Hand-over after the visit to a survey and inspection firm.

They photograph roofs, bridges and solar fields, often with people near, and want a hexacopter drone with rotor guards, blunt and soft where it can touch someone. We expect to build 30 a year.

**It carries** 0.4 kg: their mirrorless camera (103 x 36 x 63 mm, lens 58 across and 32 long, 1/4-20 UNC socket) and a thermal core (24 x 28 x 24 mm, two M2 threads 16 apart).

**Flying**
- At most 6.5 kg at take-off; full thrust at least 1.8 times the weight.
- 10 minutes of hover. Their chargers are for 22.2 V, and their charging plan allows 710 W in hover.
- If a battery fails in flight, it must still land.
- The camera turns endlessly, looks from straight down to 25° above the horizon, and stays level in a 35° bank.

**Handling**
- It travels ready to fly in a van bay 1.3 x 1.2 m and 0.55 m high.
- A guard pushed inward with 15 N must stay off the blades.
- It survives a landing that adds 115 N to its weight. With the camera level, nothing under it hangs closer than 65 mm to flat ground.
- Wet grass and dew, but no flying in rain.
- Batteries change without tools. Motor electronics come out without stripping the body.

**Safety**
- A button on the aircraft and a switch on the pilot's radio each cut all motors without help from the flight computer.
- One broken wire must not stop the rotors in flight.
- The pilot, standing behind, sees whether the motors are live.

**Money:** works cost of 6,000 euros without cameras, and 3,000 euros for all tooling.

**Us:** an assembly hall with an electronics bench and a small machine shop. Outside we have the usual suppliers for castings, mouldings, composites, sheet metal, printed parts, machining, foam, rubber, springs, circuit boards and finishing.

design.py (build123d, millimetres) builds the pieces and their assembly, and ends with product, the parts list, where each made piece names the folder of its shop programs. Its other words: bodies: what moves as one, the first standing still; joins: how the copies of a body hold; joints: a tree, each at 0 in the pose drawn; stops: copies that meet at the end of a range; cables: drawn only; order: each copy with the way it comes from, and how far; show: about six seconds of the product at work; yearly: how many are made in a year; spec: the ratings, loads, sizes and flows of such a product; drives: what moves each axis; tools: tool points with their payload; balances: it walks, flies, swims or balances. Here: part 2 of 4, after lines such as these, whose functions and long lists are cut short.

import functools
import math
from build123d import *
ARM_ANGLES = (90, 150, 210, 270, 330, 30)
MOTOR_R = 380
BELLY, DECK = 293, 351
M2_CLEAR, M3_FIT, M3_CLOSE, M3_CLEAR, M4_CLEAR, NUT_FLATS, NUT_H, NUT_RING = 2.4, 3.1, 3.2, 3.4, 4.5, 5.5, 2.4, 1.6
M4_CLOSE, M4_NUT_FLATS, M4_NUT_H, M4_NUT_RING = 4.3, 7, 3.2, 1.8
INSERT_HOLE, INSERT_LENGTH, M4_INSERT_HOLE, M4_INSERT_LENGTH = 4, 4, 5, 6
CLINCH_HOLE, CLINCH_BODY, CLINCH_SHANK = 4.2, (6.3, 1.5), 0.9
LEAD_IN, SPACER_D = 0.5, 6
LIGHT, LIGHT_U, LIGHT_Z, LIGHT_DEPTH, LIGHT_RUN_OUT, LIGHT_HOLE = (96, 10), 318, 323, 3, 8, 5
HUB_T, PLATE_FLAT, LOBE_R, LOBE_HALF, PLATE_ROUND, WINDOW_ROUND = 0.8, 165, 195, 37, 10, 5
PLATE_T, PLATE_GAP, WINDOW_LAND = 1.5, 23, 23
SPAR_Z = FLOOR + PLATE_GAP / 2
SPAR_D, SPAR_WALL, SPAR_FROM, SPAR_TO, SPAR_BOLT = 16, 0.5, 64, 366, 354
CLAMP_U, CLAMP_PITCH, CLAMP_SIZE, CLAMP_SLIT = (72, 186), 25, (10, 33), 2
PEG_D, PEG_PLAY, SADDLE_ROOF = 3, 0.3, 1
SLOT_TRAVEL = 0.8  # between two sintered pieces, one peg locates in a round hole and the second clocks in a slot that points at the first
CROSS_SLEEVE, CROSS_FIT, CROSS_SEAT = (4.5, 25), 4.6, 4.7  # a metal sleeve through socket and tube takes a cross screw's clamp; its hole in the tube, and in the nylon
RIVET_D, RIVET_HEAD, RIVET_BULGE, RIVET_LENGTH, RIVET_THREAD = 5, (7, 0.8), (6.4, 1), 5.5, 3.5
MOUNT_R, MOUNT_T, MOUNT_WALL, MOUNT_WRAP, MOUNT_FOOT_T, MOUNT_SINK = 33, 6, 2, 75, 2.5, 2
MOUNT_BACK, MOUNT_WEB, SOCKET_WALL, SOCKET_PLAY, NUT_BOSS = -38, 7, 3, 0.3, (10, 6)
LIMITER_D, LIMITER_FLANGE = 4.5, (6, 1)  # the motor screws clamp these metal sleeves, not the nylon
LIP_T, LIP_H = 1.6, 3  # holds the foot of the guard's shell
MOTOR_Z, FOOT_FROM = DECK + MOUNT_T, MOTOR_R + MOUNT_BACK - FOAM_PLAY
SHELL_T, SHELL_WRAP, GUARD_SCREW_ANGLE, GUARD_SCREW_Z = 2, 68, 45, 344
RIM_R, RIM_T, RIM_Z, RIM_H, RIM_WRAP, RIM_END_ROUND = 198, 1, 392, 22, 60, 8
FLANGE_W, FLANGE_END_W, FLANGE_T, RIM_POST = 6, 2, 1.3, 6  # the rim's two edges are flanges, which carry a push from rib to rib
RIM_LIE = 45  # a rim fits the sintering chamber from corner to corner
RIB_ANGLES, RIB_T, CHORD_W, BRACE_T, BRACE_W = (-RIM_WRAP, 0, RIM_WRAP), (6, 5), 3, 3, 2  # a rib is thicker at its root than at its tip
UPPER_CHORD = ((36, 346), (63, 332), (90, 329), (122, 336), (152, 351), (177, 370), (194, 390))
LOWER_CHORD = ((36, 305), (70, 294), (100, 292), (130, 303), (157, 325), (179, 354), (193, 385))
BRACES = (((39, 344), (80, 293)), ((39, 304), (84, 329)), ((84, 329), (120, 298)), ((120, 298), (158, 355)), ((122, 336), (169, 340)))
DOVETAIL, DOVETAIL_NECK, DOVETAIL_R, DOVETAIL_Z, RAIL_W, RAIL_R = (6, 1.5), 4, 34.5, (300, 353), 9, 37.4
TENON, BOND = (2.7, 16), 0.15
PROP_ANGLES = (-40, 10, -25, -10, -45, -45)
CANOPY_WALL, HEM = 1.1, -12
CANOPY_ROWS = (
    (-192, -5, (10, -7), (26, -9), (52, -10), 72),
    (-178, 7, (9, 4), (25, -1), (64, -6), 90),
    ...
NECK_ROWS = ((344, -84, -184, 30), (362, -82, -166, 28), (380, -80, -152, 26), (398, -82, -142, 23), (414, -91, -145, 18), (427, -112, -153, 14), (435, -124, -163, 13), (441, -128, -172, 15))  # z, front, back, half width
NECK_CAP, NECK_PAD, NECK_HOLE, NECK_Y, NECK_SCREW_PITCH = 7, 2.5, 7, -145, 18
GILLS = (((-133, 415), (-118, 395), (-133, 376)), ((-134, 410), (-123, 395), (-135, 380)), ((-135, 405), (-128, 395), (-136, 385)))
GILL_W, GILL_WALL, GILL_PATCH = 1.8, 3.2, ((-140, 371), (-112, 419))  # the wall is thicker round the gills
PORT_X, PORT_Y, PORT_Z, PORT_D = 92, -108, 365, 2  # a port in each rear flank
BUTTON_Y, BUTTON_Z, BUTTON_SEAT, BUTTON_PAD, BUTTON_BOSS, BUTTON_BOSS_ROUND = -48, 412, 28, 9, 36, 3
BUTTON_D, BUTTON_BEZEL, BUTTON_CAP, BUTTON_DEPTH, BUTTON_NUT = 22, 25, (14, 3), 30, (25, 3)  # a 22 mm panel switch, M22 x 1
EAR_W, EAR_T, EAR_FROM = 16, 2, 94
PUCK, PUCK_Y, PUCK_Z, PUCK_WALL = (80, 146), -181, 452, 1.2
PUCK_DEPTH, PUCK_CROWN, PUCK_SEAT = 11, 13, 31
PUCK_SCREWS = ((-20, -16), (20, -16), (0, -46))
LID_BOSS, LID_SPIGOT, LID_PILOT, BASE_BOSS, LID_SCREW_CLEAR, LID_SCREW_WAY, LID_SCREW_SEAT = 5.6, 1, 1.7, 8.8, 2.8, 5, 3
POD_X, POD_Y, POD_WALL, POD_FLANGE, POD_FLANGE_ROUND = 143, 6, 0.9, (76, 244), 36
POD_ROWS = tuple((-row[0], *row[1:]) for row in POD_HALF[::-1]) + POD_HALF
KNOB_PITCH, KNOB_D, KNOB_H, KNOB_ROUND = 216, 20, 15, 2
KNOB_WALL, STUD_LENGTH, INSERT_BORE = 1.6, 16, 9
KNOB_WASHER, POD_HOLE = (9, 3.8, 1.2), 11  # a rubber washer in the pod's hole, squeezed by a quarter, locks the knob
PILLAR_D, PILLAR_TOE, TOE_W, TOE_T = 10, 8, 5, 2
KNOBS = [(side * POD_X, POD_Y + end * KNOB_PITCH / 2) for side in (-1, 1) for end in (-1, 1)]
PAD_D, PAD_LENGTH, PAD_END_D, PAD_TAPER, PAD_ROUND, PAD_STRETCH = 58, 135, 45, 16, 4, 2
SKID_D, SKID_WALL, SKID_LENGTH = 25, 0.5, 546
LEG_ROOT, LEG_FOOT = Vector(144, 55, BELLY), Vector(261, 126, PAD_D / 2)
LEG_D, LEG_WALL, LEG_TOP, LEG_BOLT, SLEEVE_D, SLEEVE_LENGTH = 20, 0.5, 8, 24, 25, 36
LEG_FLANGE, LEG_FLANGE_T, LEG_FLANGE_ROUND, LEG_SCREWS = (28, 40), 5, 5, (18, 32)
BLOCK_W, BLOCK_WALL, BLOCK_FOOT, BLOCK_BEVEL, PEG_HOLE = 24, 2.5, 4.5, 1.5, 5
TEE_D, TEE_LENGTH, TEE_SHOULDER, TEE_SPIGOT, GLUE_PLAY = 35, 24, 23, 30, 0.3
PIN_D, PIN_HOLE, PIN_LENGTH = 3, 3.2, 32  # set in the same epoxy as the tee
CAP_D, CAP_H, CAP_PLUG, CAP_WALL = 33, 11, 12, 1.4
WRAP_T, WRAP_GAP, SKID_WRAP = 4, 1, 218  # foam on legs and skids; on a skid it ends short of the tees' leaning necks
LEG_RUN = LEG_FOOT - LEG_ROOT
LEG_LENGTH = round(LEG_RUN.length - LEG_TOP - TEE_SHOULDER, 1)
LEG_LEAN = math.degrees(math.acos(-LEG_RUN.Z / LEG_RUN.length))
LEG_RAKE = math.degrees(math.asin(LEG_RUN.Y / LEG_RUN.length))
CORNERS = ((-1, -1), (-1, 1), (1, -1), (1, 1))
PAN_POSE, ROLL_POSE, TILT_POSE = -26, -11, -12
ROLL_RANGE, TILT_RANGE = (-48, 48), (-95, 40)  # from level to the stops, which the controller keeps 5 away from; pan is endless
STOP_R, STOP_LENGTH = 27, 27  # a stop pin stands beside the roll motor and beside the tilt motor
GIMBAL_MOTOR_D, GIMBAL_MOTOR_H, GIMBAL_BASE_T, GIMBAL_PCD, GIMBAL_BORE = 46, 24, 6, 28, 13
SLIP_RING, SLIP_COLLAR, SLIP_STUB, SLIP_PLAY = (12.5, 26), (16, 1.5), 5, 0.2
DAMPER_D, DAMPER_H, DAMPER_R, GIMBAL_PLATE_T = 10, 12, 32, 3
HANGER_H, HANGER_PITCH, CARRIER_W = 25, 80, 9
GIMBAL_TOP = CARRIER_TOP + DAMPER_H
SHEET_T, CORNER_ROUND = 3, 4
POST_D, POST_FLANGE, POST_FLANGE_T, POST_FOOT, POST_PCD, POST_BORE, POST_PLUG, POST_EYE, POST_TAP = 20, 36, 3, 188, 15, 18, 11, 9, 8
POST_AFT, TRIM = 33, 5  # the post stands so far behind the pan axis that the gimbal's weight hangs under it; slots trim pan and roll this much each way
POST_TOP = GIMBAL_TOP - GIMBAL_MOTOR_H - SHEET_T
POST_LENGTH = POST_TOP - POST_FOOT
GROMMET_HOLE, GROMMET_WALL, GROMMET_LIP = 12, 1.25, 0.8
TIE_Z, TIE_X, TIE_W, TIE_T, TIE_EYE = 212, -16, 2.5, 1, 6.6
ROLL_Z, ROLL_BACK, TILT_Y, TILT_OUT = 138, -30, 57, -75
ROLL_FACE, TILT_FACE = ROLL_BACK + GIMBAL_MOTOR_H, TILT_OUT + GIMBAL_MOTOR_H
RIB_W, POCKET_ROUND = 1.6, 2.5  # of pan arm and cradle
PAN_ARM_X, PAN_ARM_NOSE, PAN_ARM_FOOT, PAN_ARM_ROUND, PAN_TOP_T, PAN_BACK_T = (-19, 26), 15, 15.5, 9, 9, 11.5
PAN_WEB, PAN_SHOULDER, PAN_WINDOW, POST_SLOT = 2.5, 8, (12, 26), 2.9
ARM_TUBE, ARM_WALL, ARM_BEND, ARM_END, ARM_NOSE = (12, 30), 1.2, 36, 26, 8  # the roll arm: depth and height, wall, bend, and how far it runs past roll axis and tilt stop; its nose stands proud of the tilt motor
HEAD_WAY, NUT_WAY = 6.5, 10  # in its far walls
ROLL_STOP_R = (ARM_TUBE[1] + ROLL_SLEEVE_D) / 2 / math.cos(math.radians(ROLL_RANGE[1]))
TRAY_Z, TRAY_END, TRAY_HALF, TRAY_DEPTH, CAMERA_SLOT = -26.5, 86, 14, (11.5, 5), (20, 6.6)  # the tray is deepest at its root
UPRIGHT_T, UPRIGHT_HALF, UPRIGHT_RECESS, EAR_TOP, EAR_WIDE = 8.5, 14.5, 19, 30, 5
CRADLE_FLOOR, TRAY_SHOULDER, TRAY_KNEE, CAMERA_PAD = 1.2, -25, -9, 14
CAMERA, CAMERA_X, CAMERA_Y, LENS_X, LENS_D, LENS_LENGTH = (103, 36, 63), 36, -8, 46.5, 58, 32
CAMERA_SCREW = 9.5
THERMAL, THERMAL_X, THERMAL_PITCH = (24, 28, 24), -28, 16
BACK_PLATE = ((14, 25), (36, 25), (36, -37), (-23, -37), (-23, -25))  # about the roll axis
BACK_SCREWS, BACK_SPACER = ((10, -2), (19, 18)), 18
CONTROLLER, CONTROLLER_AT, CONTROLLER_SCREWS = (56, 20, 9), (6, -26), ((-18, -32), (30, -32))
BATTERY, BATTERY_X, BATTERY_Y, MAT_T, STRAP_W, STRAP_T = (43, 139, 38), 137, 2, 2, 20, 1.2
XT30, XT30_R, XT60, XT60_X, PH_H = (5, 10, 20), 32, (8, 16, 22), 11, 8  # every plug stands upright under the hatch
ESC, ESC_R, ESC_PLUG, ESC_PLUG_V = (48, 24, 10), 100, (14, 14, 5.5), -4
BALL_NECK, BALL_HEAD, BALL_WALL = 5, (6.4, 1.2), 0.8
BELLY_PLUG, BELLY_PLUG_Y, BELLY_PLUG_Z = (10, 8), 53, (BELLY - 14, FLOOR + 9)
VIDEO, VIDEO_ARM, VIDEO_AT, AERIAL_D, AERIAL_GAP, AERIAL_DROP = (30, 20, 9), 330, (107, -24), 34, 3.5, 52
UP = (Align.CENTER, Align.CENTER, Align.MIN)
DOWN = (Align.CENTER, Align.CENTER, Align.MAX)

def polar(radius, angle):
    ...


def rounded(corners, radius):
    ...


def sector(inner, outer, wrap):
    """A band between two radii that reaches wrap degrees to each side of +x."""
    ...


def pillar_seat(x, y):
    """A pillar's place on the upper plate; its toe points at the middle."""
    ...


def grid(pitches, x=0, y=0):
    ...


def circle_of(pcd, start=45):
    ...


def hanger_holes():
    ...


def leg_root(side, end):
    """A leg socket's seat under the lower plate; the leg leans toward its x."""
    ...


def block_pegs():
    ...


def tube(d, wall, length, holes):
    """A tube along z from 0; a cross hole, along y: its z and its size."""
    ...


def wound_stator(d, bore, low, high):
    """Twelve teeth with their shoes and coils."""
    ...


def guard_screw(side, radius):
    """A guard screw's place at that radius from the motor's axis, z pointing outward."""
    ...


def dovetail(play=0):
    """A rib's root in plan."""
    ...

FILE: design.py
@functools.cache
def make_guard_rib():
    """A bowed truss, with a dovetail for the shell and a shouldered tenon for the rim."""
    root, start, shoulder = dovetail(), RAIL_R + BOND, RIM_R - FLANGE_W / 2 - BOND
    with BuildPart() as rib:
        for points, width, thick in [(chord, CHORD_W, RIB_T[0]) for chord in (UPPER_CHORD, LOWER_CHORD)] + [(brace, BRACE_W, BRACE_T) for brace in BRACES]:
            with BuildSketch(Plane.XZ):
                with BuildLine():
                    Spline(*points) if len(points) > 2 else Line(*points)
                trace(line_width=width)
            extrude(amount=thick / 2, both=True)
        with Locations((shoulder, 0, RIM_Z)):
            Box(2 * CHORD_W, RIB_T[0], TENON[1] + 2)
        with BuildSketch():
            Polygon((start, -RIB_T[0] / 2), (shoulder, -RIB_T[1] / 2), (shoulder, RIB_T[1] / 2), (start, RIB_T[0] / 2), align=None)
        extrude(amount=RIM_Z + RIM_H, mode=Mode.INTERSECT)
        with BuildSketch(Plane.XY.offset(DOVETAIL_Z[0])):
            add(root)
        extrude(amount=DOVETAIL_Z[1] - DOVETAIL_Z[0])
        with Locations((shoulder, 0, RIM_Z)):
            Box(FLANGE_W, *TENON, align=(Align.MIN, Align.CENTER, Align.CENTER))
        chamfer(rib.faces().sort_by(Axis.X)[-1].edges(), LEAD_IN)
    return rib.part


@functools.cache
def make_guard_shell():
    """Wraps the motor mount; the ribs slide down into its three rails."""
    band, groove, foot = sector(MOUNT_R, MOUNT_R + SHELL_T, SHELL_WRAP), dovetail(BOND), BELLY + MOUNT_SINK
    with BuildPart() as shell:
        with BuildSketch(Plane.XY.offset(foot)):
            add(band)
        extrude(amount=DOVETAIL_Z[1] - foot)
        with BuildSketch(Plane.XY.offset(DOVETAIL_Z[1])):
            with PolarLocations(RAIL_R, len(RIB_ANGLES), RIB_ANGLES[0], 3 * RIM_WRAP):
                Rectangle(RAIL_R - MOUNT_R - SHELL_T / 2, RAIL_W, align=(Align.MAX, Align.CENTER))
        extrude(amount=foot + LIP_H + 0.5 - DOVETAIL_Z[1])
        with BuildSketch(Plane.XY.offset(DOVETAIL_Z[0])):
            for angle in RIB_ANGLES:
                add(groove, rotation=angle)
        extrude(amount=DOVETAIL_Z[1] - DOVETAIL_Z[0], mode=Mode.SUBTRACT)
        with Locations(*[guard_screw(side, MOUNT_R + 1) for side in (-1, 1)]):
            Cylinder(4, SHELL_T - 0.5, align=UP)
            Cylinder(M3_CLEAR / 2, 4 * SHELL_T, mode=Mode.SUBTRACT)
    return shell.part


# ---------------------------------------------------------------- canopy, GPS housing and pods


def flowing(rows, count):
    """Rows on curves through the given ones that never overshoot them; they lie closer together toward both ends."""
    rates = [[(q - p) / (b[0] - a[0]) for p, q in zip(a, b)] for a, b in zip(rows, rows[1:])]
    slopes = [rates[0], *([2 * p * q / (p + q) if p * q > 0 else 0 for p, q in zip(a, b)] for a, b in zip(rates, rates[1:])), rates[-1]]
    out = []
    for i in range(count):
        at = rows[0][0] + (rows[-1][0] - rows[0][0]) * math.sin(math.pi / 2 * i / (count - 1)) ** 2
        k = max(j for j in range(len(rows) - 1) if rows[j][0] <= at)
        step = rows[k + 1][0] - rows[k][0]
        t = (at - rows[k][0]) / step
        out.append([(1 + 2 * t) * (1 - t) ** 2 * a + t * (1 - t) ** 2 * step * p + t * t * (3 - 2 * t) * b + t * t * (t - 1) * step * q for a, b, p, q in zip(rows[k], rows[k + 1], slopes[k], slopes[k + 1])])
    return out


def dome(rows, base, wall=0):
    """A cover that stands on the level base, as a solid that runs on below it; with wall, the room inside."""
    rows = flowing([(y, crest, *a, *b, *c, hem) for y, crest, a, b, c, hem in rows], 25)
    curves = []
    for y, crest, x1, z1, x2, z2, x3, z3, hem in rows:
        half = [(x1, z1), (x2, z2), (x3, z3), (hem, HEM)]
        curves.append(Edge.make_spline([Vector(x, y, base + z) for x, z in [(-x, z) for x, z in half[::-1]] + [(0, crest)] + half]))
    net = [[curve.position_at(k / 20) for k in range(21)] for curve in curves]
    sections = []
    for i, curve in enumerate(curves):
        points = []
        for k, point in enumerate(net[i]):
            across = curve.tangent_at(k / 20)
            normal = across.cross(net[min(i + 1, len(net) - 1)][k] - net[max(i - 1, 0)][k]).normalized()
            flat = Vector(normal.X, 0, normal.Z)
            points.append(point - flat * (wall / flat.length ** 2))
        low = [Vector(p.X, p.Y, base + 2 * HEM - wall) for p in (points[-1], points[0])]
        sections.append(Wire([Edge.make_spline(points, parameters=list(range(21))), *Wire.make_polygon([points[-1], *low, points[0]], close=False).edges()]))
    return Solid.make_loft(sections)


def oval(z, y, half_x, half_y):
    return Plane((0, y, z), (0, 1, 0), (0, 0, 1)) * Wire([Edge.make_ellipse(half_y, half_x)])


def neck_body(wall=0):
    rows = flowing(NECK_ROWS, 15)
    return Solid.make_loft([oval(z, (front + back) / 2, half - wall, (front - back) / 2 - 2 * wall) for z, front, back, half in rows])


def make_canopy():
    """Sintered nylon, painted. Four ears lie under the pods' knobs; the gills let the cooling air out."""
    skin, neck, room, throat = dome(CANOPY_ROWS, DECK), neck_body(), dome(CANOPY_ROWS, DECK, CANOPY_WALL), neck_body(CANOPY_WALL + 0.3)
    neck_top, (low, high) = NECK_ROWS[-1][0], GILL_PATCH
    with BuildPart() as patch:
        with Locations((0, *low)):
            Box(120, high[0] - low[0], high[1] - low[1], align=(Align.CENTER, Align.MIN, Align.MIN))
        add([dome(CANOPY_ROWS, DECK, GILL_WALL), neck_body(GILL_WALL)], mode=Mode.SUBTRACT)
    with BuildPart() as boss:
        with Locations((0, BUTTON_Y, BUTTON_Z)):
            Cylinder(BUTTON_BOSS / 2, BUTTON_PAD, align=DOWN)
        fillet(boss.edges().sort_by(Axis.Z)[-1], BUTTON_BOSS_ROUND)
    with BuildPart() as canopy:
        add([skin, neck, boss.part])
        with BuildPart(mode=Mode.SUBTRACT):
            add([room, throat])
            add(patch.part, mode=Mode.SUBTRACT)
            with Locations((0, 0, neck_top - NECK_CAP)):
                Box(60, 400, 20, align=UP, mode=Mode.SUBTRACT)
            with Locations((0, BUTTON_Y, BUTTON_Z - BUTTON_PAD)):
                Cylinder(BUTTON_BOSS / 2 - CANOPY_WALL, 2 * BUTTON_PAD, align=UP, mode=Mode.SUBTRACT)
        with Locations((0, 0, DECK)):
            Box(400, 500, 60, align=DOWN, mode=Mode.SUBTRACT)
        with BuildPart():
            with Locations(*[(math.copysign(EAR_FROM + 12, x), y, DECK) for x, y in KNOBS]):
                Box(24, EAR_W - 4, 5, align=UP)
            add(dome(CANOPY_ROWS, DECK, CANOPY_WALL / 2), mode=Mode.INTERSECT)
        with BuildSketch(Plane.XY.offset(DECK)):
            with Locations(*[(math.copysign((EAR_FROM + POD_X) / 2, x), y) for x, y in KNOBS]):
                SlotCenterToCenter(POD_X - EAR_FROM, EAR_W)
            with Locations(*KNOBS):
                Circle(M4_CLEAR / 2, mode=Mode.SUBTRACT)
        extrude(amount=-EAR_T)
        for gill in GILLS:
            with BuildSketch(Plane.YZ):
                with BuildLine():
                    ThreePointArc(*gill)
                trace(line_width=GILL_W)
            extrude(amount=55, both=True, mode=Mode.SUBTRACT)
        with Locations((0, BUTTON_Y, BUTTON_Z)):
            Cylinder(BUTTON_D / 2 + 0.2, 30, mode=Mode.SUBTRACT)
            Cylinder(BUTTON_SEAT / 2, 10, align=UP, mode=Mode.SUBTRACT)
        with Locations(*[(side * PORT_X, PORT_Y, PORT_Z) for side in (-1, 1)]):
            Cylinder(PORT_D / 2, 5 * PORT_D, mode=Mode.SUBTRACT)
        with BuildSketch(Plane.XY.offset(neck_top)):
            with Locations((0, NECK_Y)):
                Circle(NECK_HOLE / 2)
                with GridLocations(0, NECK_SCREW_PITCH, 1, 2):
                    Circle(1.15)
        extrude(amount=-NECK_CAP - 2, mode=Mode.SUBTRACT)
    return canopy.part


def puck_half(height, flat, wall=0):
    """A half of the oval GPS housing from its seam to that height, as a solid; with wall, the room inside."""
    radius, rise = PUCK[0] / 2 - wall, abs(height) - wall
    with BuildPart() as half:
        with BuildSketch(Plane.XZ if height > 0 else Plane.XZ.reverse()):
            with Locations((flat, 0)):
                Ellipse(radius - flat, rise)
            Rectangle(2 * flat, 2 * rise)
            Rectangle(radius + 1, rise + 1, align=Align.MIN, mode=Mode.INTERSECT)
        revolve(axis=Axis.Z)
        scale(by=(1, (PUCK[1] / 2 - wall) / radius, 1), about=(0, 0, 0))
    return half.part


def make_gps_base():
    low, recess = -PUCK_DEPTH, LID_BOSS + PEG_PLAY
    locating, clocking, free = PUCK_SCREWS
    skin, room = puck_half(low, PUCK_SEAT), puck_half(low, PUCK_SEAT, PUCK_WALL)
    with BuildPart() as base:
        add(skin)
        add(room, mode=Mode.SUBTRACT)
        with Locations(*[(x, y, low + 1) for x, y in PUCK_SCREWS]):
            Cylinder(BASE_BOSS / 2, -low - 1, align=UP)
        with Locations(*[(x, y, low) for x, y in PUCK_SCREWS]):
            Cylinder(LID_SCREW_WAY / 2, -low - LID_SCREW_SEAT, align=UP, mode=Mode.SUBTRACT)
            Cylinder(LID_SCREW_CLEAR / 2, -low, align=UP, mode=Mode.SUBTRACT)
        # Of the lid's three bosses one locates it, one clocks it in a slot, and the third only seats
        with BuildSketch():
            with Locations(locating):
                Circle(recess / 2)
            with Locations(clocking):
                SlotCenterToCenter(SLOT_TRAVEL, recess)
            with Locations(free):
                Circle((recess + SLOT_TRAVEL) / 2)
        extrude(amount=-LID_SPIGOT, mode=Mode.SUBTRACT)
        with BuildSketch(Plane.XY.offset(low + PUCK_WALL / 2)):
            with Locations((0, NECK_Y - PUCK_Y)):
                SlotCenterToCenter(NECK_SCREW_PITCH, 12, rotation=90)
        extrude(amount=NECK_PAD - PUCK_WALL / 2)
        with BuildSketch(Plane.XY.offset(low)):
            with Locations((0, NECK_Y - PUCK_Y)):
                Circle(NECK_HOLE / 2)
                with GridLocations(0, NECK_SCREW_PITCH, 1, 2):
                    Circle(M3_CLOSE / 2)
        extrude(amount=NECK_PAD, mode=Mode.SUBTRACT)
    return base.part


def make_gps_lid():
    skin, room, clip = puck_half(PUCK_CROWN, PUCK_SEAT / 3), puck_half(PUCK_CROWN, PUCK_SEAT / 3, PUCK_WALL), puck_half(PUCK_CROWN, PUCK_SEAT / 3, PUCK_WALL / 2)
    with BuildPart() as lid:
        add(skin)
        add(room, mode=Mode.SUBTRACT)
        with BuildPart():
            with Locations(*PUCK_SCREWS):
                Cylinder(LID_BOSS / 2, 14, align=UP)
            add(clip, mode=Mode.INTERSECT)
        with Locations(*PUCK_SCREWS):
            Cylinder(LID_BOSS / 2, LID_SPIGOT, align=DOWN)
            Cylinder(LID_PILOT / 2, 15, mode=Mode.SUBTRACT)
    return lid.part


def make_battery_pod():
    skin, room = dome(POD_ROWS, 0), dome(POD_ROWS, 0, POD_WALL)
    with BuildPart() as pod:
        add(skin)
        Box(300, 300, 60, align=DOWN, mode=Mode.SUBTRACT)
        with BuildSketch():
            RectangleRounded(*POD_FLANGE, POD_FLANGE_ROUND)
            with GridLocations(0, KNOB_PITCH, 1, 2):
                Circle(POD_HOLE / 2, mode=Mode.SUBTRACT)
        extrude(amount=POD_WALL)
        add(room, mode=Mode.SUBTRACT)
    return pod.part


def make_knob():
    """A stainless stud is locked in its brass insert. It is hollow from below, between four ribs."""
    with BuildPart() as knob:
        Cylinder(KNOB_D / 2, KNOB_H, align=UP)
        fillet(knob.edges().sort_by(Axis.Z)[-1], KNOB_ROUND)
        chamfer(knob.edges().sort_by(Axis.Z)[0], LEAD_IN)
        with BuildSketch():
            Circle(KNOB_D / 2 - KNOB_WALL)
            Circle(PILLAR_D / 2, mode=Mode.SUBTRACT)
            for angle in (0, 90):
                Rectangle(KNOB_D, KNOB_WALL, rotation=angle, mode=Mode.SUBTRACT)
        extrude(amount=KNOB_H - KNOB_ROUND, mode=Mode.SUBTRACT)
        Cylinder(M4_INSERT_HOLE / 2, INSERT_BORE, align=UP, mode=Mode.SUBTRACT)
    return knob.part


# ---------------------------------------------------------------- landing gear

DOWN_THE_LEG = Rot(0, 180 - LEG_LEAN, 0)


def make_leg_socket():
    with BuildPart() as socket:
        with Locations(DOWN_THE_LEG * Pos(0, 0, -SLEEVE_D / 2)):
            Cylinder(SLEEVE_D / 2, SLEEVE_LENGTH + SLEEVE_D / 2, align=UP)
        Box(80, 80, 40, align=UP, mode=Mode.SUBTRACT)
        with BuildSketch():
            RectangleRounded(*LEG_FLANGE, LEG_FLANGE_ROUND)
            with Locations(*grid(LEG_SCREWS)):
                Circle(M3_CLEAR / 2, mode=Mode.SUBTRACT)
        extrude(amount=-LEG_FLANGE_T)
        with Locations(DOWN_THE_LEG):
            with Locations((0, 0, LEG_TOP)):
                Cylinder((LEG_D + SOCKET_PLAY) / 2, SLEEVE_LENGTH, align=UP, mode=Mode.SUBTRACT)
            with Locations((0, 0, SLEEVE_LENGTH)):
                Cone(LEG_D / 2, LEG_D / 2 + 1, 1, align=DOWN, mode=Mode.SUBTRACT)
            with Locations(Pos(0, 0, LEG_BOLT) * Rot(90, 0, 0)):
                Cylinder(CROSS_SEAT / 2, 2 * SLEEVE_D, mode=Mode.SUBTRACT)
    return socket.part


def make_leg_block():
    """Stands between the hub plates over a leg socket, so that both plates carry the leg; leads pass through it"""
    foot, waist = LEG_FLANGE[1] / 2, BLOCK_W / 2
    half = [(foot, 0), (foot, BLOCK_FOOT - BLOCK_BEVEL), (foot - BLOCK_BEVEL, BLOCK_FOOT), (waist, BLOCK_FOOT + BLOCK_BEVEL), (waist, PLATE_GAP)]
    with BuildPart() as block:
        with BuildSketch(Plane.YZ):
            Polygon(*half, *[(-y, z) for y, z in half[::-1]], align=None)
            with Locations((0, PLATE_GAP / 2)):
                RectangleRounded(BLOCK_W - 2 * BLOCK_WALL, PLATE_GAP - 2 * BLOCK_WALL, BLOCK_FOOT, mode=Mode.SUBTRACT)
        extrude(amount=LEG_FLANGE[0], both=True)
        with BuildSketch():
            RectangleRounded(*LEG_FLANGE, LEG_FLANGE_ROUND)
            with Locations(*grid(LEG_SCREWS)):
                Circle(INSERT_HOLE / 2, mode=Mode.SUBTRACT)
        extrude(amount=PLATE_GAP, mode=Mode.INTERSECT)
        with BuildSketch(Plane.XY.offset(PLATE_GAP)):
            with Locations(*block_pegs()):
                Circle((PEG_HOLE - GLUE_PLAY) / 2)
        extrude(amount=HUB_T)
        chamfer(block.edges().group_by(Axis.Z)[-1], 0.3)
    return block.part


def leg_holes():
    return [(LEG_BOLT - LEG_TOP, CROSS_FIT)]


def make_leg():
    return tube(LEG_D, LEG_WALL, LEG_LENGTH, leg_holes())


def skid_holes():
    return [(SKID_LENGTH / 2 + end * LEG_FOOT.Y, PIN_HOLE) for end in (-1, 1)]


def make_skid():
    return tube(SKID_D, SKID_WALL, SKID_LENGTH, skid_holes())


def make_skid_tee():
    """A collar on the skid, with a spigot that is bonded into the leg."""
    spigot = (LEG_D - GLUE_PLAY) / 2 - LEG_WALL
    with BuildPart() as tee:
        Cylinder(TEE_D / 2, TEE_LENGTH, rotation=(90, 0, 0))
        fillet(tee.edges().filter_by(GeomType.CIRCLE), 2)
        with BuildSketch(Plane.XZ.rotated((LEG_RAKE, 0, 0))):
            top, seat = LEG_RUN.length - LEG_TOP - LEG_LENGTH + TEE_SPIGOT, LEG_RUN.length - LEG_TOP - LEG_LENGTH
            Polygon((0, 4), (LEG_D / 2 + 0.5, 4), (LEG_D / 2 + 0.5, seat), (spigot, seat), (spigot, top - 1), (spigot - 1, top), (spigot - 2, top), (spigot - 2, seat - 6), (0, seat - 6), align=None)
        revolve(axis=Axis((0, 0, 0), Vector(0, 0, 1).rotate(Axis.X, LEG_RAKE)))
        Cylinder((SKID_D + GLUE_PLAY) / 2, 2 * TEE_LENGTH, rotation=(90, 0, 0), mode=Mode.SUBTRACT)
        with Locations(*[Rot(side * 90, 0, 0) * Pos(0, 0, TEE_LENGTH / 2) for side in (-1, 1)]):
            Cone(SKID_D / 2, SKID_D / 2 + 0.8, 0.8, align=DOWN, mode=Mode.SUBTRACT)
        Cylinder(PIN_HOLE / 2, 2 * TEE_D, rotation=(0, 90, 0), mode=Mode.SUBTRACT)
    return tee.part


def make_skid_pad():
    """EVA foam, stretched onto the skid; blunt at the cap, tapered toward the leg."""
    bore, r, end = (SKID_D - PAD_STRETCH) / 2, PAD_D / 2, PAD_END_D / 2
    with BuildPart() as pad:
        with BuildSketch(Plane.XZ):
            with BuildLine():
                Polyline((r - PAD_ROUND, 0), (bore, 0), (bore, PAD_LENGTH), (end, PAD_LENGTH))
                Line((r, PAD_ROUND), (r, PAD_LENGTH - PAD_TAPER))
                TangentArc((r, PAD_ROUND), (r - PAD_ROUND, 0), tangent=(0, -1))
                TangentArc((r, PAD_LENGTH - PAD_TAPER), (end, PAD_LENGTH), tangent=(0, 1))
            make_face()
        revolve(axis=Axis.Z)
    return pad.part


def make_leg_wrap():
    """Foam tube on a leg, from its socket to its tee"""
    return tube(LEG_D + 2 * WRAP_T, WRAP_T, LEG_TOP + LEG_LENGTH - SLEEVE_LENGTH - 2 * WRAP_GAP, ())


def make_skid_wrap():
    """Foam tube on a skid, between its tees"""
    return tube(SKID_D + 2 * WRAP_T, WRAP_T, SKID_WRAP, ())


def make_skid_cap():
    plug = (SKID_D - GLUE_PLAY) / 2 - SKID_WALL
    with BuildPart() as cap:
        with BuildSketch(Plane.XZ):
            with BuildLine():
                Polyline((0, CAP_H), (0, CAP_H - CAP_WALL), (CAP_D / 5, CAP_H - CAP_WALL - 0.9), (CAP_D / 3, CAP_H * 0.6), (CAP_D / 2 - CAP_WALL - 0.6, 2 * CAP_WALL), (plug - CAP_WALL, CAP_WALL),
                         (plug - CAP_WALL, -CAP_PLUG), (plug - LEAD_IN, -CAP_PLUG), (plug, LEAD_IN - CAP_PLUG), (plug, 0), (CAP_D / 2, 0))
                Spline((CAP_D / 2, 0), (CAP_D / 3, CAP_H * 0.76), (0, CAP_H), tangents=((0, 1), (-1, 0)))
            make_face()
        revolve(axis=Axis.Z)
    return cap.part


# ---------------------------------------------------------------- gimbal


def make_gimbal_carrier():
    """Hangs under the hub, and the dampers stand on it."""
    with BuildPart() as carrier:
        with BuildSketch() as outline:
            Rectangle(2 * DAMPER_R + CARRIER_W, 2 * DAMPER_R)
            with GridLocations(0, 2 * DAMPER_R, 1, 2):
                SlotCenterToCenter(HANGER_PITCH, CARRIER_W)
            fillet(outline.vertices().sort_by_distance((0, 0))[:4], CORNER_ROUND / 2)
            RectangleRounded(2 * DAMPER_R - CARRIER_W, 2 * DAMPER_R - CARRIER_W, CORNER_ROUND, mode=Mode.SUBTRACT)
            with Locations(*hanger_holes(), *circle_of(2 * DAMPER_R, 0)):
                Circle(M3_CLEAR / 2, mode=Mode.SUBTRACT)
        extrude(amount=GIMBAL_PLATE_T)
    return carrier.part


def make_gimbal_plate():
    """Lies on the dampers, and is too wide to pass the carrier if they tear."""
    with BuildPart() as plate:
        with BuildSketch() as outline:
            Circle(GIMBAL_MOTOR_D / 2)
            for angle in (0, 90):
                SlotCenterToCenter(2 * DAMPER_R, DAMPER_D + 4, rotation=angle)
            fillet(outline.vertices().filter_by(lambda v: abs(Vector(v).length - GIMBAL_MOTOR_D / 2) < 0.01), 4)
            Circle((SLIP_RING[0] + SLIP_PLAY) / 2, mode=Mode.SUBTRACT)
            with Locations(*circle_of(GIMBAL_PCD), *circle_of(2 * DAMPER_R, 0)):
                Circle(M3_CLEAR / 2, mode=Mode.SUBTRACT)
        extrude(amount=GIMBAL_PLATE_T)
    return plate.part


def make_gimbal_stator():
    core = wound_stator(GIMBAL_MOTOR_D - 9, 18, GIMBAL_BASE_T + 2, GIMBAL_MOTOR_H - GIMBAL_BASE_T - 2)
    with BuildPart() as stator:
        Cylinder(GIMBAL_MOTOR_D / 2, GIMBAL_BASE_T, align=UP)
        chamfer(stator.edges().sort_by(Axis.Z)[0], 1)
        Cylinder(10, GIMBAL_MOTOR_H - GIMBAL_BASE_T, align=UP)
        add(core)
        Cylinder(GIMBAL_BORE / 2 + 1.52, GIMBAL_MOTOR_H, align=UP, mode=Mode.SUBTRACT)
        with Locations(*circle_of(GIMBAL_PCD)):
            Cylinder(1.5, GIMBAL_BASE_T, align=UP, mode=Mode.SUBTRACT)
    return stator.part


def make_gimbal_rotor():
    r, bore, roof = GIMBAL_MOTOR_D / 2, GIMBAL_BORE / 2, GIMBAL_MOTOR_H - GIMBAL_BASE_T
    with BuildPart() as rotor:
        with BuildSketch(Plane.XZ):
            Polygon((bore, 1), (bore + 1.5, 1), (bore + 1.5, roof), (r - 4, roof), (r - 4, GIMBAL_BASE_T + 0.5), (r, GIMBAL_BASE_T + 0.5), (r, GIMBAL_MOTOR_H - 3), (r - 3, GIMBAL_MOTOR_H), (bore, GIMBAL_MOTOR_H), align=None)
        revolve(axis=Axis.Z)
        with Locations(*[p + Vector(0, 0, roof) for p in circle_of(GIMBAL_PCD)]):
            Cylinder(1.5, GIMBAL_BASE_T, align=UP, mode=Mode.SUBTRACT)
    return rotor.part


def flange_screws():
    """About the post's axis, one of them astern."""
    return [polar(GIMBAL_PCD / 2, 30 + 120 * k) for k in range(3)]


def make_pan_plate():
    """Under the pan motor; it sets the post aft, and its fork turns the slip ring's core"""
    nuts, land = [p - Vector(0, POST_AFT) for p in flange_screws()], CLINCH_BODY[0] - 1
    with BuildPart() as plate:
        with BuildSketch():
            Polygon(nuts[2], nuts[0], *circle_of(GIMBAL_PCD)[:2], nuts[1], align=None)
            offset(amount=land)
            with Locations((0, GIMBAL_PCD / 2)):
                SlotCenterToCenter(GIMBAL_PCD, SLIP_STUB + SLIP_PLAY, rotation=90, mode=Mode.SUBTRACT)
            with Locations((0, -POST_AFT)):
                Circle(POST_PCD / 2, mode=Mode.SUBTRACT)
            with Locations(*circle_of(GIMBAL_PCD)):
                Circle(M3_CLEAR / 2, mode=Mode.SUBTRACT)
            with Locations(*nuts):
                Circle(CLINCH_HOLE / 2, mode=Mode.SUBTRACT)
        extrude(amount=SHEET_T)
    return plate.part


def make_gimbal_post():
    r, flange, under = POST_D / 2, POST_FLANGE / 2, POST_LENGTH - POST_FLANGE_T
    point = (POST_BORE - POST_EYE) / 2 / math.tan(math.radians(59))
    with BuildPart() as post:
        with BuildSketch(Plane.XZ):
            Polygon((POST_EYE / 2, 0), (r - 0.3, 0), (r, 0.3), (r, under), (flange, under), (flange, POST_LENGTH), (POST_BORE / 2, POST_LENGTH),
                    (POST_BORE / 2, POST_PLUG + point), (POST_EYE / 2, POST_PLUG), align=None)
        revolve(axis=Axis.Z)
        with Locations(*[p + Vector(0, 0, under) for p in flange_screws()]):
            Cylinder(M3_CLEAR / 2, POST_FLANGE_T, align=UP, mode=Mode.SUBTRACT)
        with Locations(*circle_of(POST_PCD)):
            Cylinder(1.25, POST_TAP, align=UP, mode=Mode.SUBTRACT)  # M2.5
            Cylinder(2.05 / 2, POST_TAP + 2, align=UP, mode=Mode.SUBTRACT)
    return post.part


def trim_slots(pcd, width):
    """Two slots along x for four screws on that circle, on which an arm slides to balance its axis."""
    pitch = 2 * circle_of(pcd)[0].X
    with BuildSketch() as slots:
        with GridLocations(0, pitch, 1, 2):
            SlotCenterToCenter(pitch + 2 * TRIM, width)
    return slots.sketch


def stop_edge(angle):
    """How far from the tilt axis a straight edge lies that meets the stop pin after turning so far."""
    return STOP_R * math.cos(math.radians(angle)) - SPACER_D / 2


def pan_arm_top():
    """Lies under the post, where it slides fore and aft."""
    (left, right), post, half = PAN_ARM_X, -ROLL_BACK, POST_D / 2 + LEAD_IN
    with BuildSketch() as top:
        Polygon((-PAN_BACK_T, left), (PAN_SHOULDER, left), (post, -half), (post + PAN_ARM_NOSE, -half), (post + PAN_ARM_NOSE, half), (post, half), (PAN_SHOULDER, right), (-PAN_BACK_T, right), align=None)
        fillet(top.vertices().group_by(Axis.X)[-1], CORNER_ROUND)
        fillet(top.vertices().filter_by_position(Axis.X, PAN_SHOULDER, post), 2 * PAN_ARM_ROUND)
        with Locations((PAN_SHOULDER, (left + right) / 2)):
            RectangleRounded(*PAN_WINDOW, CORNER_ROUND, mode=Mode.SUBTRACT)
        with Locations((post, 0)):
            add(trim_slots(POST_PCD, POST_SLOT), mode=Mode.SUBTRACT)
    return top.sketch


def pan_arm_back(inset=0):
    """Seen from astern, about the roll axis; with inset, its pocket."""
    (left, right), high = PAN_ARM_X, POST_FOOT - ROLL_Z
    with BuildSketch() as back:
        with Locations((left + inset, inset - PAN_ARM_FOOT)):
            Rectangle(right - left - 2 * inset, high + PAN_ARM_FOOT - 2 * inset, align=Align.MIN)
        fillet(back.vertices().group_by(Axis.Y)[0], PAN_ARM_ROUND - inset)
        if inset:
            fillet(back.vertices().group_by(Axis.Y)[-1], 2 * POCKET_ROUND)
    return back.sketch


def pan_arm_holes():
    """For the roll motor, the roll stop's pin and the controller plate's spacers."""
    return {M3_CLEAR: [tuple(p)[:2] for p in circle_of(GIMBAL_PCD)], M4_CLOSE: [(0, ROLL_STOP_R)], CLINCH_HOLE: list(BACK_SCREWS)}


PAN_ARM_REAR = Plane((-PAN_BACK_T, 0, POST_FOOT - PAN_TOP_T - ROLL_Z), (0, 1, 0), (-1, 0, 0))


def make_pan_arm():
    """An angle with its inner corner on the y axis: x runs forward, z down. The back is a channel, and carries the roll motor."""
    top, back, pocket = pan_arm_top(), pan_arm_back(), pan_arm_back(RIB_W)
    with BuildPart() as arm:
        extrude(top, PAN_TOP_T, dir=(0, 0, -1))
        with BuildSketch(PAN_ARM_REAR):
            add(back)
        extrude(amount=-PAN_BACK_T)
        with BuildSketch(PAN_ARM_REAR):
            add(pocket)
        extrude(amount=PAN_WEB - PAN_BACK_T, mode=Mode.SUBTRACT)
        with BuildSketch(PAN_ARM_REAR):
            for size, places in pan_arm_holes().items():
                with Locations(*places):
                    Circle(size / 2)
        extrude(amount=-PAN_BACK_T, mode=Mode.SUBTRACT)
    return arm.part

ARM_START = Vector(ARM_END, ROLL_FACE + ARM_TUBE[0] / 2)
ARM_RUNS = (ARM_END - TILT_OUT + ARM_TUBE[0] / 2 - ARM_BEND, TILT_Y + STOP_R + ARM_NOSE - ARM_START.Y - ARM_BEND)


def roll_arm_holes():
    """Through the forward leg, about the tilt axis: place, size in the wall at the motor, size in the outer wall."""
    return [(p, M3_CLEAR, HEAD_WAY) for p in circle_of(GIMBAL_PCD)] + [(Vector(0, 0), GROMMET_HOLE, GROMMET_HOLE), (Vector(STOP_R, 0), M3_CLOSE, NUT_WAY)]


def make_roll_arm():
    """A box tube, bent once, about the roll axis. It slides sideways on the roll motor, where its top meets the roll stop, and carries tilt motor and tilt stop. The screws' heads lie inside."""
    deep, high = ARM_TUBE
    with BuildPart() as arm:
        with BuildLine() as path:
            across = Line(ARM_START, ARM_START - Vector(ARM_RUNS[0], 0))
            bend = JernArc(across @ 1, across % 1, ARM_BEND, -90)
            Line(bend @ 1, bend @ 1 + Vector(0, ARM_RUNS[1]))
        with BuildSketch(Plane.YZ.offset(ARM_END)):
            with Locations((ARM_START.Y, 0)):
                Rectangle(deep, high)
                Rectangle(deep - 2 * ARM_WALL, high - 2 * ARM_WALL, mode=Mode.SUBTRACT)
        sweep(path=path.line)
        for width, amount in ((M3_CLEAR, deep), (HEAD_WAY, -deep)):
            with BuildSketch(Plane.XZ.offset(-ARM_START.Y)):
                add(trim_slots(GIMBAL_PCD, width))
            extrude(amount=amount, mode=Mode.SUBTRACT)
        for wall, amount in ((1, deep), (2, -deep)):
            with BuildSketch(Plane.YZ.offset(TILT_OUT - deep / 2)):
                for hole in roll_arm_holes():
                    with Locations(hole[0] + Vector(TILT_Y, 0)):
                        Circle(hole[wall] / 2)
            extrude(amount=amount, mode=Mode.SUBTRACT)
    return arm.part


TRAY_ROOT = TILT_FACE + UPRIGHT_T
TRAY_REAR, TRAY_FORE, CRADLE_FRONT = CAMERA_Y - TRAY_HALF, CAMERA_Y + TRAY_HALF, stop_edge(TILT_RANGE[1])
TRAY_PAD = (LENS_X - TRAY_ROOT - CAMERA_PAD / 2, LENS_X - TRAY_ROOT + CAMERA_PAD / 2)
CRADLE_FACE = Plane((-UPRIGHT_T, 0, -TRAY_Z), (0, -1, 0), (-1, 0, 0))


def tray_outline():
    end, shoulder = TRAY_END - TRAY_ROOT, TRAY_SHOULDER - TRAY_ROOT
    with BuildSketch() as tray:
        Polygon((-UPRIGHT_T, TRAY_REAR), (end, TRAY_REAR), (end, TRAY_FORE), (TRAY_PAD[0], TRAY_FORE), (shoulder, CRADLE_FRONT), (-UPRIGHT_T, CRADLE_FRONT), align=None)
        fillet(tray.vertices().group_by(Axis.X)[-1], CORNER_ROUND)
        fillet(tray.vertices().filter_by_position(Axis.X, shoulder, TRAY_PAD[0]), 10 * CORNER_ROUND)
    return tray.sketch


def tray_pockets():
    """Under the tray, between a rim and two diagonal ribs, which take the camera's twist."""
    knee, root = (TRAY_KNEE - TRAY_ROOT, TRAY_REAR + RIB_W / 2), RIB_W / 2 - UPRIGHT_T
    with BuildSketch() as pockets:
        Polygon((-UPRIGHT_T, TRAY_REAR), (TRAY_PAD[0] + RIB_W, TRAY_REAR), (TRAY_PAD[0] + RIB_W, TRAY_FORE), (TRAY_SHOULDER - TRAY_ROOT, CRADLE_FRONT - LEAD_IN), (-UPRIGHT_T, CRADLE_FRONT), align=None)
        offset(amount=-RIB_W, kind=Kind.INTERSECTION)
        with BuildLine():
            Line((root, CRADLE_FRONT - RIB_W / 2), knee)
            Line(knee, (TRAY_PAD[0] + RIB_W, TRAY_FORE - RIB_W / 2))
        trace(line_width=RIB_W, mode=Mode.SUBTRACT)
        fillet(pockets.vertices(), POCKET_ROUND)
    return pockets.sketch


def tray_openings():
    """A slot fore and aft for a 1/4-20 UNC screw, and a window beyond it."""
    with BuildSketch() as openings:
        with Locations((LENS_X - TRAY_ROOT, CAMERA_Y)):
            SlotOverall(*CAMERA_SLOT, rotation=90)
        with Locations((TRAY_PAD[1], CAMERA_Y)):
            RectangleRounded(TRAY_END - TRAY_ROOT - TRAY_PAD[1] - 2 * RIB_W, 2 * TRAY_HALF - 4 * RIB_W, CORNER_ROUND, align=(Align.MIN, Align.CENTER))
    return openings.sketch


def core_screws():
    return [(THERMAL_X - TRAY_ROOT, side * THERMAL_PITCH / 2) for side in (-1, 1)]


def upright_outline():
    """Seen from the tilt motor, about its axis. The front edge and the ear meet the tilt stop."""
    half, ear, foot = UPRIGHT_HALF, -stop_edge(TILT_RANGE[0]), TRAY_Z - TRAY_DEPTH[0]
    with BuildSketch() as upright:
        Polygon((-CRADLE_FRONT, foot), (-TRAY_REAR, foot), (-TRAY_REAR, TRAY_Z + CORNER_ROUND), (half, half), (ear + EAR_WIDE, EAR_TOP), (ear, EAR_TOP), (ear, half), (-half, half), (-CRADLE_FRONT, -half / 2), align=None)
        fillet(upright.vertices().sort_by_distance((-half, half))[0], CORNER_ROUND)
        fillet(upright.vertices().sort_by_distance((ear, half))[0], POCKET_ROUND)
        fillet(upright.vertices().group_by(Axis.Y)[-1], RIB_W)
    return upright.sketch


def upright_pockets():
    """A recess for the grommet, and a pocket under the motor's screws."""
    with BuildSketch() as pockets:
        Circle(UPRIGHT_RECESS / 2)
        with Locations((RIB_W - CRADLE_FRONT, TRAY_Z)):
            RectangleRounded(CRADLE_FRONT - TRAY_REAR - 3 * RIB_W, -TRAY_Z - UPRIGHT_HALF, POCKET_ROUND, align=Align.MIN)
    return pockets.sketch


def make_cradle():
    """An angle with its inner corner on the y axis: the ribbed tray lies under z = 0, and the upright stands on the tilt motor."""
    tray, upright, pockets, openings, recesses, (root, tip) = tray_outline(), upright_outline(), tray_pockets(), tray_openings(), upright_pockets(), TRAY_DEPTH
    with BuildPart() as cradle:
        extrude(tray, root, dir=(0, 0, -1))
        with BuildSketch(Plane.XZ):
            Polygon((0, -root), (TRAY_END - TRAY_ROOT, -root), (TRAY_END - TRAY_ROOT, -tip), (TRAY_PAD[0], -tip), align=None)
        extrude(amount=3 * TRAY_HALF, both=True, mode=Mode.SUBTRACT)
        with BuildSketch(CRADLE_FACE):
            add(upright)
        extrude(amount=-UPRIGHT_T)
        with BuildSketch(Plane.XY.offset(-CRADLE_FLOOR)):
            add(pockets)
        extrude(amount=-root, mode=Mode.SUBTRACT)
        with BuildSketch():
            add(openings)
            with Locations(*core_screws()):
                Circle(M2_CLEAR / 2)
        extrude(amount=-root, mode=Mode.SUBTRACT)
        with BuildSketch(CRADLE_FACE):
            add(recesses)
        extrude(amount=CRADLE_FLOOR - UPRIGHT_T, mode=Mode.SUBTRACT)
        with BuildSketch(CRADLE_FACE):
            Circle(GROMMET_HOLE / 2)
            with Locations(*circle_of(GIMBAL_PCD)):
                Circle(M3_CLEAR / 2)
        extrude(amount=-UPRIGHT_T, mode=Mode.SUBTRACT)
    return cradle.part


def make_controller_plate():
    outline = rounded(BACK_PLATE[::-1], 3)
    with BuildPart() as plate:
        with BuildSketch():
            add(outline)
            with Locations(*BACK_SCREWS, *CONTROLLER_SCREWS):
                Circle(M3_CLEAR / 2, mode=Mode.SUBTRACT)
        extrude(amount=PLATE_T)
    return plate.part


def make_camera():
    """Stands on z = 0 with its 1/4-20 UNC socket at the origin, and looks along y."""
    x, (wide, deep, high) = CAMERA_X - LENS_X, CAMERA
    with BuildPart() as camera:
        with Locations((x, 0, 0)):
            Box(*CAMERA, align=UP)
        fillet(camera.edges(), 3)
        with Locations((x - 4, -deep / 2, high / 2)):
            Box(wide - 28, 3, high - 14)  # screen
        with Locations((x, 0, high)):
            Box(14, 18, 5, align=UP)
            with Locations((-36, 4, 0), (34, -2, 0)):
                Cylinder(6, 1.5, align=UP)
        with BuildSketch(Plane.XY.offset(3)):
            with Locations((x - wide / 2 + 12, deep / 2)):
                SlotOverall(21, 16)  # grip
        extrude(amount=high - 10)
        with Locations(Pos(0, deep / 2, high / 2) * Rot(-90, 0, 0)):
            Cylinder(LENS_D / 2, LENS_LENGTH - 12, align=UP)
            Cylinder(LENS_D / 2 - 5, LENS_LENGTH, align=UP)
            with Locations((0, 0, LENS_LENGTH)):
                Cone(12, LENS_D / 2 - 8, 4, align=DOWN, mode=Mode.SUBTRACT)
        Cylinder(6.35 / 2, 7, align=UP, mode=Mode.SUBTRACT)
    return camera.part


def make_thermal_core():
    with BuildPart() as core:
        Box(*THERMAL, align=UP)
        fillet(core.edges().filter_by(Axis.Y), 1.5)
        with Locations(Pos(0, THERMAL[1] / 2, THERMAL[2] / 2 + 1) * Rot(-90, 0, 0)):
            Cylinder(10, 18, align=UP)
            with Locations((0, 0, 18)):
                Cylinder(7.5, 2, align=DOWN, mode=Mode.SUBTRACT)
        with GridLocations(0, THERMAL_PITCH, 1, 2):
            Cylinder(1, 5, align=UP, mode=Mode.SUBTRACT)
    return core.part


def make_camera_screw():
    with BuildPart() as screw:
        Cylinder(6.35 / 2, CAMERA_SCREW, align=DOWN)
        Cylinder(4.5, 4, align=UP)
        Cylinder(6, 1.5, align=UP)
        with Locations((0, 0, 4)):
            Cylinder(6, 5, align=UP)
    return screw.part


# ---------------------------------------------------------------- bought units and standard parts


def case(size, rod=None, corner=2):
    """A small unit in its case, standing on z = 0; rod: the thickness and the corners of its aerial."""
    with BuildPart() as unit:
        with BuildSketch():
            RectangleRounded(size[0], size[1], corner)
        extrude(amount=size[2])
        chamfer(unit.edges().group_by(Axis.Z)[-1], corner / 3)
        for a, b in zip(rod[1:], rod[2:]) if rod else ():
            run = Vector(b) - Vector(a)
            with Locations(Plane(a, z_dir=run)):
                Cylinder(rod[0] / 2, run.length, align=UP)
            with Locations(b):
                Sphere(rod[0] * 0.6)
    return unit.part


def controller_screws():
    """In the gimbal controller's own x and y."""
    return [Vector(x - CONTROLLER_AT[0], CONTROLLER_AT[1] - z) for x, z in CONTROLLER_SCREWS]


def make_gimbal_controller():
    with BuildPart() as unit:
        add(case(CONTROLLER))
        with Locations(*controller_screws()):
            Cylinder(1.5, 6, align=UP, mode=Mode.SUBTRACT)
    return unit.part


def make_slip_ring_case():
    """Hangs by its collar, which stands on z = 0."""
    with BuildPart() as shell:
        Cylinder(SLIP_COLLAR[0] / 2, SLIP_COLLAR[1], align=UP)
        Cylinder(SLIP_RING[0] / 2, SLIP_RING[1] - SLIP_COLLAR[1], align=DOWN)
        Cylinder(SLIP_STUB / 2 + 0.02, SLIP_RING[1], align=DOWN, mode=Mode.SUBTRACT)
    return shell.part


def make_slip_ring_core():
    with BuildPart() as core:
        Cylinder(SLIP_STUB / 2, GIMBAL_TOP + GIMBAL_PLATE_T - POST_TOP - 0.1, align=UP)
    return core.part


def make_belly_plug():
    """The socket snaps into the lower plate from below; the gimbal's plug latches in it."""
    (wide, deep), (low, high) = BELLY_PLUG, BELLY_PLUG_Z
    with BuildPart() as plug:
        with Locations((0, 0, low - BELLY)):
            Box(wide, deep, high - low, align=UP)
        Box(wide + 3, deep + 2, 1, align=DOWN)
        with Locations((0, deep / 2, low - BELLY)):
            Box(3, 3, 9, align=UP)  # latch
        with BuildSketch(Plane.XZ):
            Polygon(*[(side * (wide / 2 + out), HUB_T + up) for side, out, up in ((1, 0.6, 0), (1, 0, 3), (-1, 0, 3), (-1, 0.6, 0))], align=None)  # barbs
        extrude(amount=deep / 4, both=True)
    return plug.part


def make_cable_tie():
    """Round the post and the two leads beside it."""
    with BuildSketch() as loop:
        with BuildLine():
            CenterArc((0, 0), POST_D / 2, 0, 360)
            CenterArc((TIE_X, 0), TIE_EYE / 2, 0, 360)
        make_hull()
    with BuildPart() as tie:
        with BuildSketch():
            add(loop.sketch)
            offset(amount=TIE_T)
            add(loop.sketch, mode=Mode.SUBTRACT)
        extrude(amount=TIE_W / 2, both=True)
        with Locations((TIE_X - (TIE_EYE + TIE_T) / 2, 0, 0)):
            Box(3.5, 4.5, 4.5, align=(Align.MAX, Align.CENTER, Align.CENTER))
    return tie.part


def make_speed_controller():
    """The motor's lead plugs into the MR30 socket at its outer end."""
    with BuildPart() as unit:
        Box(*ESC, align=UP)
        fillet(unit.edges().filter_by(Axis.X), 1.5)
        with Locations((ESC[0] / 2, ESC_PLUG_V, ESC[2] / 2)):
            Box(*ESC_PLUG, align=(Align.MIN, Align.CENTER, Align.CENTER))
        with Locations((0, 0, ESC[2])):
            with GridLocations(0, 3.6, 1, 5):
                Box(ESC[0] - 14, 1.8, 2, align=DOWN, mode=Mode.SUBTRACT)
    return unit.part


def make_battery():
    with BuildPart() as pack:
        Box(*BATTERY, align=UP)
        fillet(pack.edges(), 4)
    return pack.part


def make_battery_mat():
    with BuildPart() as mat:
        with BuildSketch():
            RectangleRounded(BATTERY[0] - 2, BATTERY[1], 4)
        extrude(amount=MAT_T)
    return mat.part


def make_battery_strap():
    """Goes round battery, mat and upper plate."""
    high = BATTERY[2] + MAT_T + HUB_T
    with BuildPart() as strap:
        with BuildSketch(Plane.XZ):
            with Locations((0, high / 2 - HUB_T)):
                RectangleRounded(BATTERY[0] + 2 * STRAP_T, high + 2 * STRAP_T, 2 * STRAP_T)
                RectangleRounded(BATTERY[0], high, STRAP_T, mode=Mode.SUBTRACT)
        extrude(amount=STRAP_W / 2, both=True)
    return strap.part


def make_light_strip():
    with BuildPart() as strip:
        Box(*LIGHT, 1.2, align=UP)
        with GridLocations(LIGHT[0] / 6, 0, 6, 1):
            Box(6, 6, LIGHT_DEPTH, align=UP)
    return strip.part


def make_video_sender():
    """Its SMA socket points down through the lower plate."""
    with BuildPart() as sender:
        add(case(VIDEO))
        Cylinder(6.35 / 2, 9, align=DOWN)
    return sender.part


def make_video_aerial():
    with BuildPart() as aerial:
        with Locations((0, 0, -AERIAL_DROP)):
            Cylinder(AERIAL_D / 2, 17, align=UP)
        fillet(aerial.edges().filter_by(GeomType.CIRCLE), 6)
        Cylinder(1.8, AERIAL_DROP - 5, align=DOWN)
        Cylinder(4.5, 10, align=DOWN)
        Cylinder(6.35 / 2, 6, align=DOWN, mode=Mode.SUBTRACT)
    return aerial.part


def make_arming_button():
    with BuildPart() as button:
        Cone(BUTTON_BEZEL / 2, BUTTON_BEZEL / 2 - 1.5, 2, align=UP)
        Cylinder(BUTTON_D / 2, BUTTON_DEPTH, align=DOWN)
        Cylinder(BUTTON_CAP[0] / 2, 2, align=UP, mode=Mode.SUBTRACT)
    return button.part


def make_button_cap():
    with BuildPart() as cap:
        Cylinder(BUTTON_CAP[0] / 2, BUTTON_CAP[1], align=UP)
        fillet(cap.edges().sort_by(Axis.Z)[-1], 1)
    return cap.part


def hexagon(across, bore, height, collar=0):
    with BuildPart() as nut:
        with BuildSketch():
            RegularPolygon(across / 2, 6, major_radius=False)
        extrude(amount=height)
        if collar:
            Cylinder(across / 2 - 0.2, height + collar, align=UP)
        Cylinder(bore / 2, height + collar, align=UP, mode=Mode.SUBTRACT)
    return nut.part


def make_damper():
    with BuildPart() as damper:
        Cylinder(DAMPER_D / 2, DAMPER_H, align=UP)
        with Locations((0, 0, DAMPER_H / 2)):
            Torus(DAMPER_D / 2 + 3, 4, mode=Mode.SUBTRACT)
        with Locations((0, 0, 2.5), (0, 0, DAMPER_H - 2.5)):
            Cylinder(1.5, 5, mode=Mode.SUBTRACT)
    return damper.part


def make_autopilot_damper():
    """A hollow ball; the head on each neck is pulled through its plate."""
    neck, head, lip = BALL_NECK / 2, BALL_HEAD[0] / 2, BALL_HEAD[1]
    low, high, bore, r = -HUB_T, DAMPER_H + PLATE_T, BALL_NECK / 2 - BALL_WALL, DAMPER_D / 2
    with BuildPart() as damper:
        with BuildSketch(Plane.XZ):
            with BuildLine():
                Polyline((bore, 2), (bore, low - lip), (neck - 0.3, low - lip), (head, low), (neck, low), (neck, 0), (head, 0))
                Polyline((bore, DAMPER_H - 2), (bore, high + lip), (neck - 0.3, high + lip), (head, high), (neck, high), (neck, DAMPER_H), (head, DAMPER_H))
                ThreePointArc((head, 0), (r, DAMPER_H / 2), (head, DAMPER_H))
                ThreePointArc((bore, 2), (r - BALL_WALL, DAMPER_H / 2), (bore, DAMPER_H - 2))
            make_face()
        revolve(axis=Axis.Z)
    return damper.part


def make_limiter():
    with BuildPart() as limiter:
        Cylinder(LIMITER_FLANGE[0] / 2, LIMITER_FLANGE[1], align=UP)
        Cylinder(LIMITER_D / 2, MOUNT_T, align=UP)
        chamfer(limiter.edges().sort_by(Axis.Z)[-1], 0.3)
        Cylinder(M3_CLOSE / 2, MOUNT_T, align=UP, mode=Mode.SUBTRACT)
    return limiter.part


def make_clinch_nut():
    with BuildPart() as nut:
        Cylinder(CLINCH_BODY[0] / 2, CLINCH_BODY[1], align=UP)
        Cylinder(CLINCH_HOLE / 2, CLINCH_SHANK, align=DOWN)
        Cylinder(1.5, 4 * CLINCH_BODY[1], mode=Mode.SUBTRACT)
    return nut.part


def make_rivet_nut():
    """As set in a hub plate, whose underside is z = 0."""
    with BuildPart() as nut:
        Cylinder(RIVET_HEAD[0] / 2, RIVET_HEAD[1], align=DOWN)
        Cylinder(RIVET_D / 2, RIVET_LENGTH, align=UP)
        with Locations((0, 0, HUB_T)):
            Cylinder(RIVET_BULGE[0] / 2, RIVET_BULGE[1], align=UP)
        Cylinder(1.5, 2 * RIVET_LENGTH, mode=Mode.SUBTRACT)
        with Locations((0, 0, RIVET_LENGTH - RIVET_THREAD)):
            Cylinder(M3_CLEAR / 2, RIVET_LENGTH, align=DOWN, mode=Mode.SUBTRACT)
    return nut.part


def make_stud():
    with BuildPart() as stud:
        Cylinder(2, STUD_LENGTH, align=DOWN)
        chamfer(stud.edges().sort_by(Axis.Z)[0], 0.45)
        with BuildSketch():
            RegularPolygon(1, 6, major_radius=False)
        extrude(amount=-2.5, mode=Mode.SUBTRACT)
    return stud.part


def insert(d, hole, length):
    with BuildPart() as part:
        Cylinder(hole / 2, length, align=DOWN)
        Cylinder(d / 2, length, align=DOWN, mode=Mode.SUBTRACT)
    return part.part


def grommet(hole, sheet):
    """Its flange lies on z = 0; the small lip snaps in behind the sheet."""
    r, bore = hole / 2, hole / 2 - GROMMET_WALL
    with BuildPart() as part:
        with BuildSketch(Plane.XZ):
            Polygon((bore, GROMMET_LIP), (bore, -sheet - GROMMET_LIP), (r - 0.3, -sheet - GROMMET_LIP), (r + 0.4, -sheet), (r, -sheet), (r, 0), (r + 1, 0), (r + 1, GROMMET_LIP), align=None)
        revolve(axis=Axis.Z)
    return part.part


def make_pin():
    with BuildPart() as pin:
        Cylinder(PIN_D / 2, PIN_LENGTH, align=UP)
        chamfer(pin.edges().filter_by(GeomType.CIRCLE), 0.3)
    return pin.part


def socket_ph(pins):
    """JST PH, 2 mm pitch, with its plug in it."""
    return case((2 * pins + 2, 4.5, PH_H), corner=0.6)


HEADS = {"ISO4762": {2: (3.8, 2, 1.5), 2.5: (4.5, 2.5, 2), 3: (5.5, 3, 2.5), 4: (7, 4, 3)}, "ISO7380": {3: (5.7, 1.65, 2), 4: (7.6, 2.2, 2.5)}, "TAPPING": {2.2: (4.2, 1.8, 1.5), 2.9: (5.5, 2.4, 2)}}  # across, high, key
# Screws in nuts are locked by the nut's nylon ring, tapping screws by the nylon they cut, all others by medium thread lock, the knobs' studs by strong.
SCREWS = {
    "Clamp screw": ("ISO4762", 3, 30), "Cross screw": ("ISO4762", 3, 30), "Leg screw": ("ISO4762", 3, 30), "Motor screw": ("ISO4762", 3, 10),
    "Propeller screw": ("ISO7380", 3, 10), "Guard screw": ("ISO7380", 3, 6), "Socket screw": ("ISO7380", 3, 10), "Gimbal screw": ("ISO7380", 3, 8),
    "Hub screw": ("ISO7380", 3, 5), "Damper screw": ("ISO7380", 3, 6), "Standoff screw": ("ISO7380", 3, 6), "Board screw": ("ISO7380", 3, 12), "Plate screw": ("ISO7380", 3, 6),
    "Hanger screw": ("ISO7380", 3, 8), "Controller screw": ("ISO7380", 3, 6), "Stop screw": ("ISO4762", 3, 35), "Roll stop screw": ("ISO4762", 4, 40),
    "Tray screw": ("ISO7380", 3, 8), "Arm screw": ("ISO7380", 3, 6), "Cradle screw": ("ISO7380", 3, 14),
    "Pillar screw": ("ISO7380", 4, 8), "Post screw": ("ISO4762", 2.5, 16), "Core screw": ("ISO4762", 2, 5), "Neck screw": ("TAPPING", 2.9, 9.5), "Lid screw": ("TAPPING", 2.2, 9.5),
}
STOP_PINS = ("Stop screw", "Roll stop screw")


@functools.cache
def screw(kind, d, length):
    across, high, key = HEADS[kind][d]
    with BuildPart() as part:
        with BuildSketch(Plane.XZ):
            head = [(across / 2, high - 0.3), (across / 2 - 0.3, high)] if kind == "ISO4762" else [(across / 2, high / 5), (across / 2.6, high * 0.7), (across / 4, high)]
            tip = (0.3, d * 0.8) if kind == "TAPPING" else (d / 2 - 0.3, 0.3)
            Polygon((0, -length), (tip[0], -length), (d / 2, tip[1] - length), (d / 2, 0), (across / 2, 0), *head, (0, high), align=None)
        revolve(axis=Axis.Z)
        with BuildSketch(Plane.XY.offset(high)):
            RegularPolygon(key / 2, 6, major_radius=False)
        extrude(amount=-high * 0.55, mode=Mode.SUBTRACT)
    return part.part


# ---------------------------------------------------------------- places

FLIP = Rot(180, 0, 0)
ARMS = [Rot(0, 0, angle) for angle in ARM_ANGLES]
SECTORS = [Rot(0, 0, angle + 30) for angle in ARM_ANGLES]
TIPS = [arm * Pos(MOTOR_R, 0, 0) for arm in ARMS]
MOTORS = [tip * Pos(0, 0, MOTOR_Z) for tip in TIPS]
BELLS = [motor * Rot(0, 0, pose - angle) for motor, pose, angle in zip(MOTORS, PROP_ANGLES, ARM_ANGLES)]
TAIL = ARM_ANGLES.index(270)
BLACK_TIPS = TIPS[:TAIL] + TIPS[TAIL + 1:]
RIBS = [Rot(0, 0, angle) for angle in RIB_ANGLES]
RIM = Pos(0, 0, RIM_Z) * Rot(0, 0, -RIM_LIE)
SPARS = [arm * Plane((SPAR_FROM, 0, SPAR_Z), (0, 1, 0), (1, 0, 0)).location for arm in ARMS]
CLAMPS = [arm * Pos(u, 0, 0) for arm in ARMS for u in CLAMP_U]
PILLARS = [pillar_seat(x, y) for x, y in KNOBS]
KNOB_SEATS = [Pos(x, y, DECK + POD_WALL) for x, y in KNOBS]
ROOTS = [leg_root(*corner) for corner in CORNERS]
BLOCKS = [root * Pos(0, 0, HUB_T) for root in ROOTS]
LEGS = [root * DOWN_THE_LEG for root in ROOTS]
SKIDS = [Pos(side * LEG_FOOT.X, 0, LEG_FOOT.Z) * Rot(0, -side * math.degrees(math.atan2(LEG_RUN.X, -LEG_RUN.Z)), 0) for side in (-1, 1)]
SKID_ENDS = [skid * Rot(0, 0, turn) for skid in SKIDS for turn in (180, 0)]
PAN = Rot(0, 0, PAN_POSE)
POST = PAN * Pos(0, -POST_AFT, 0)
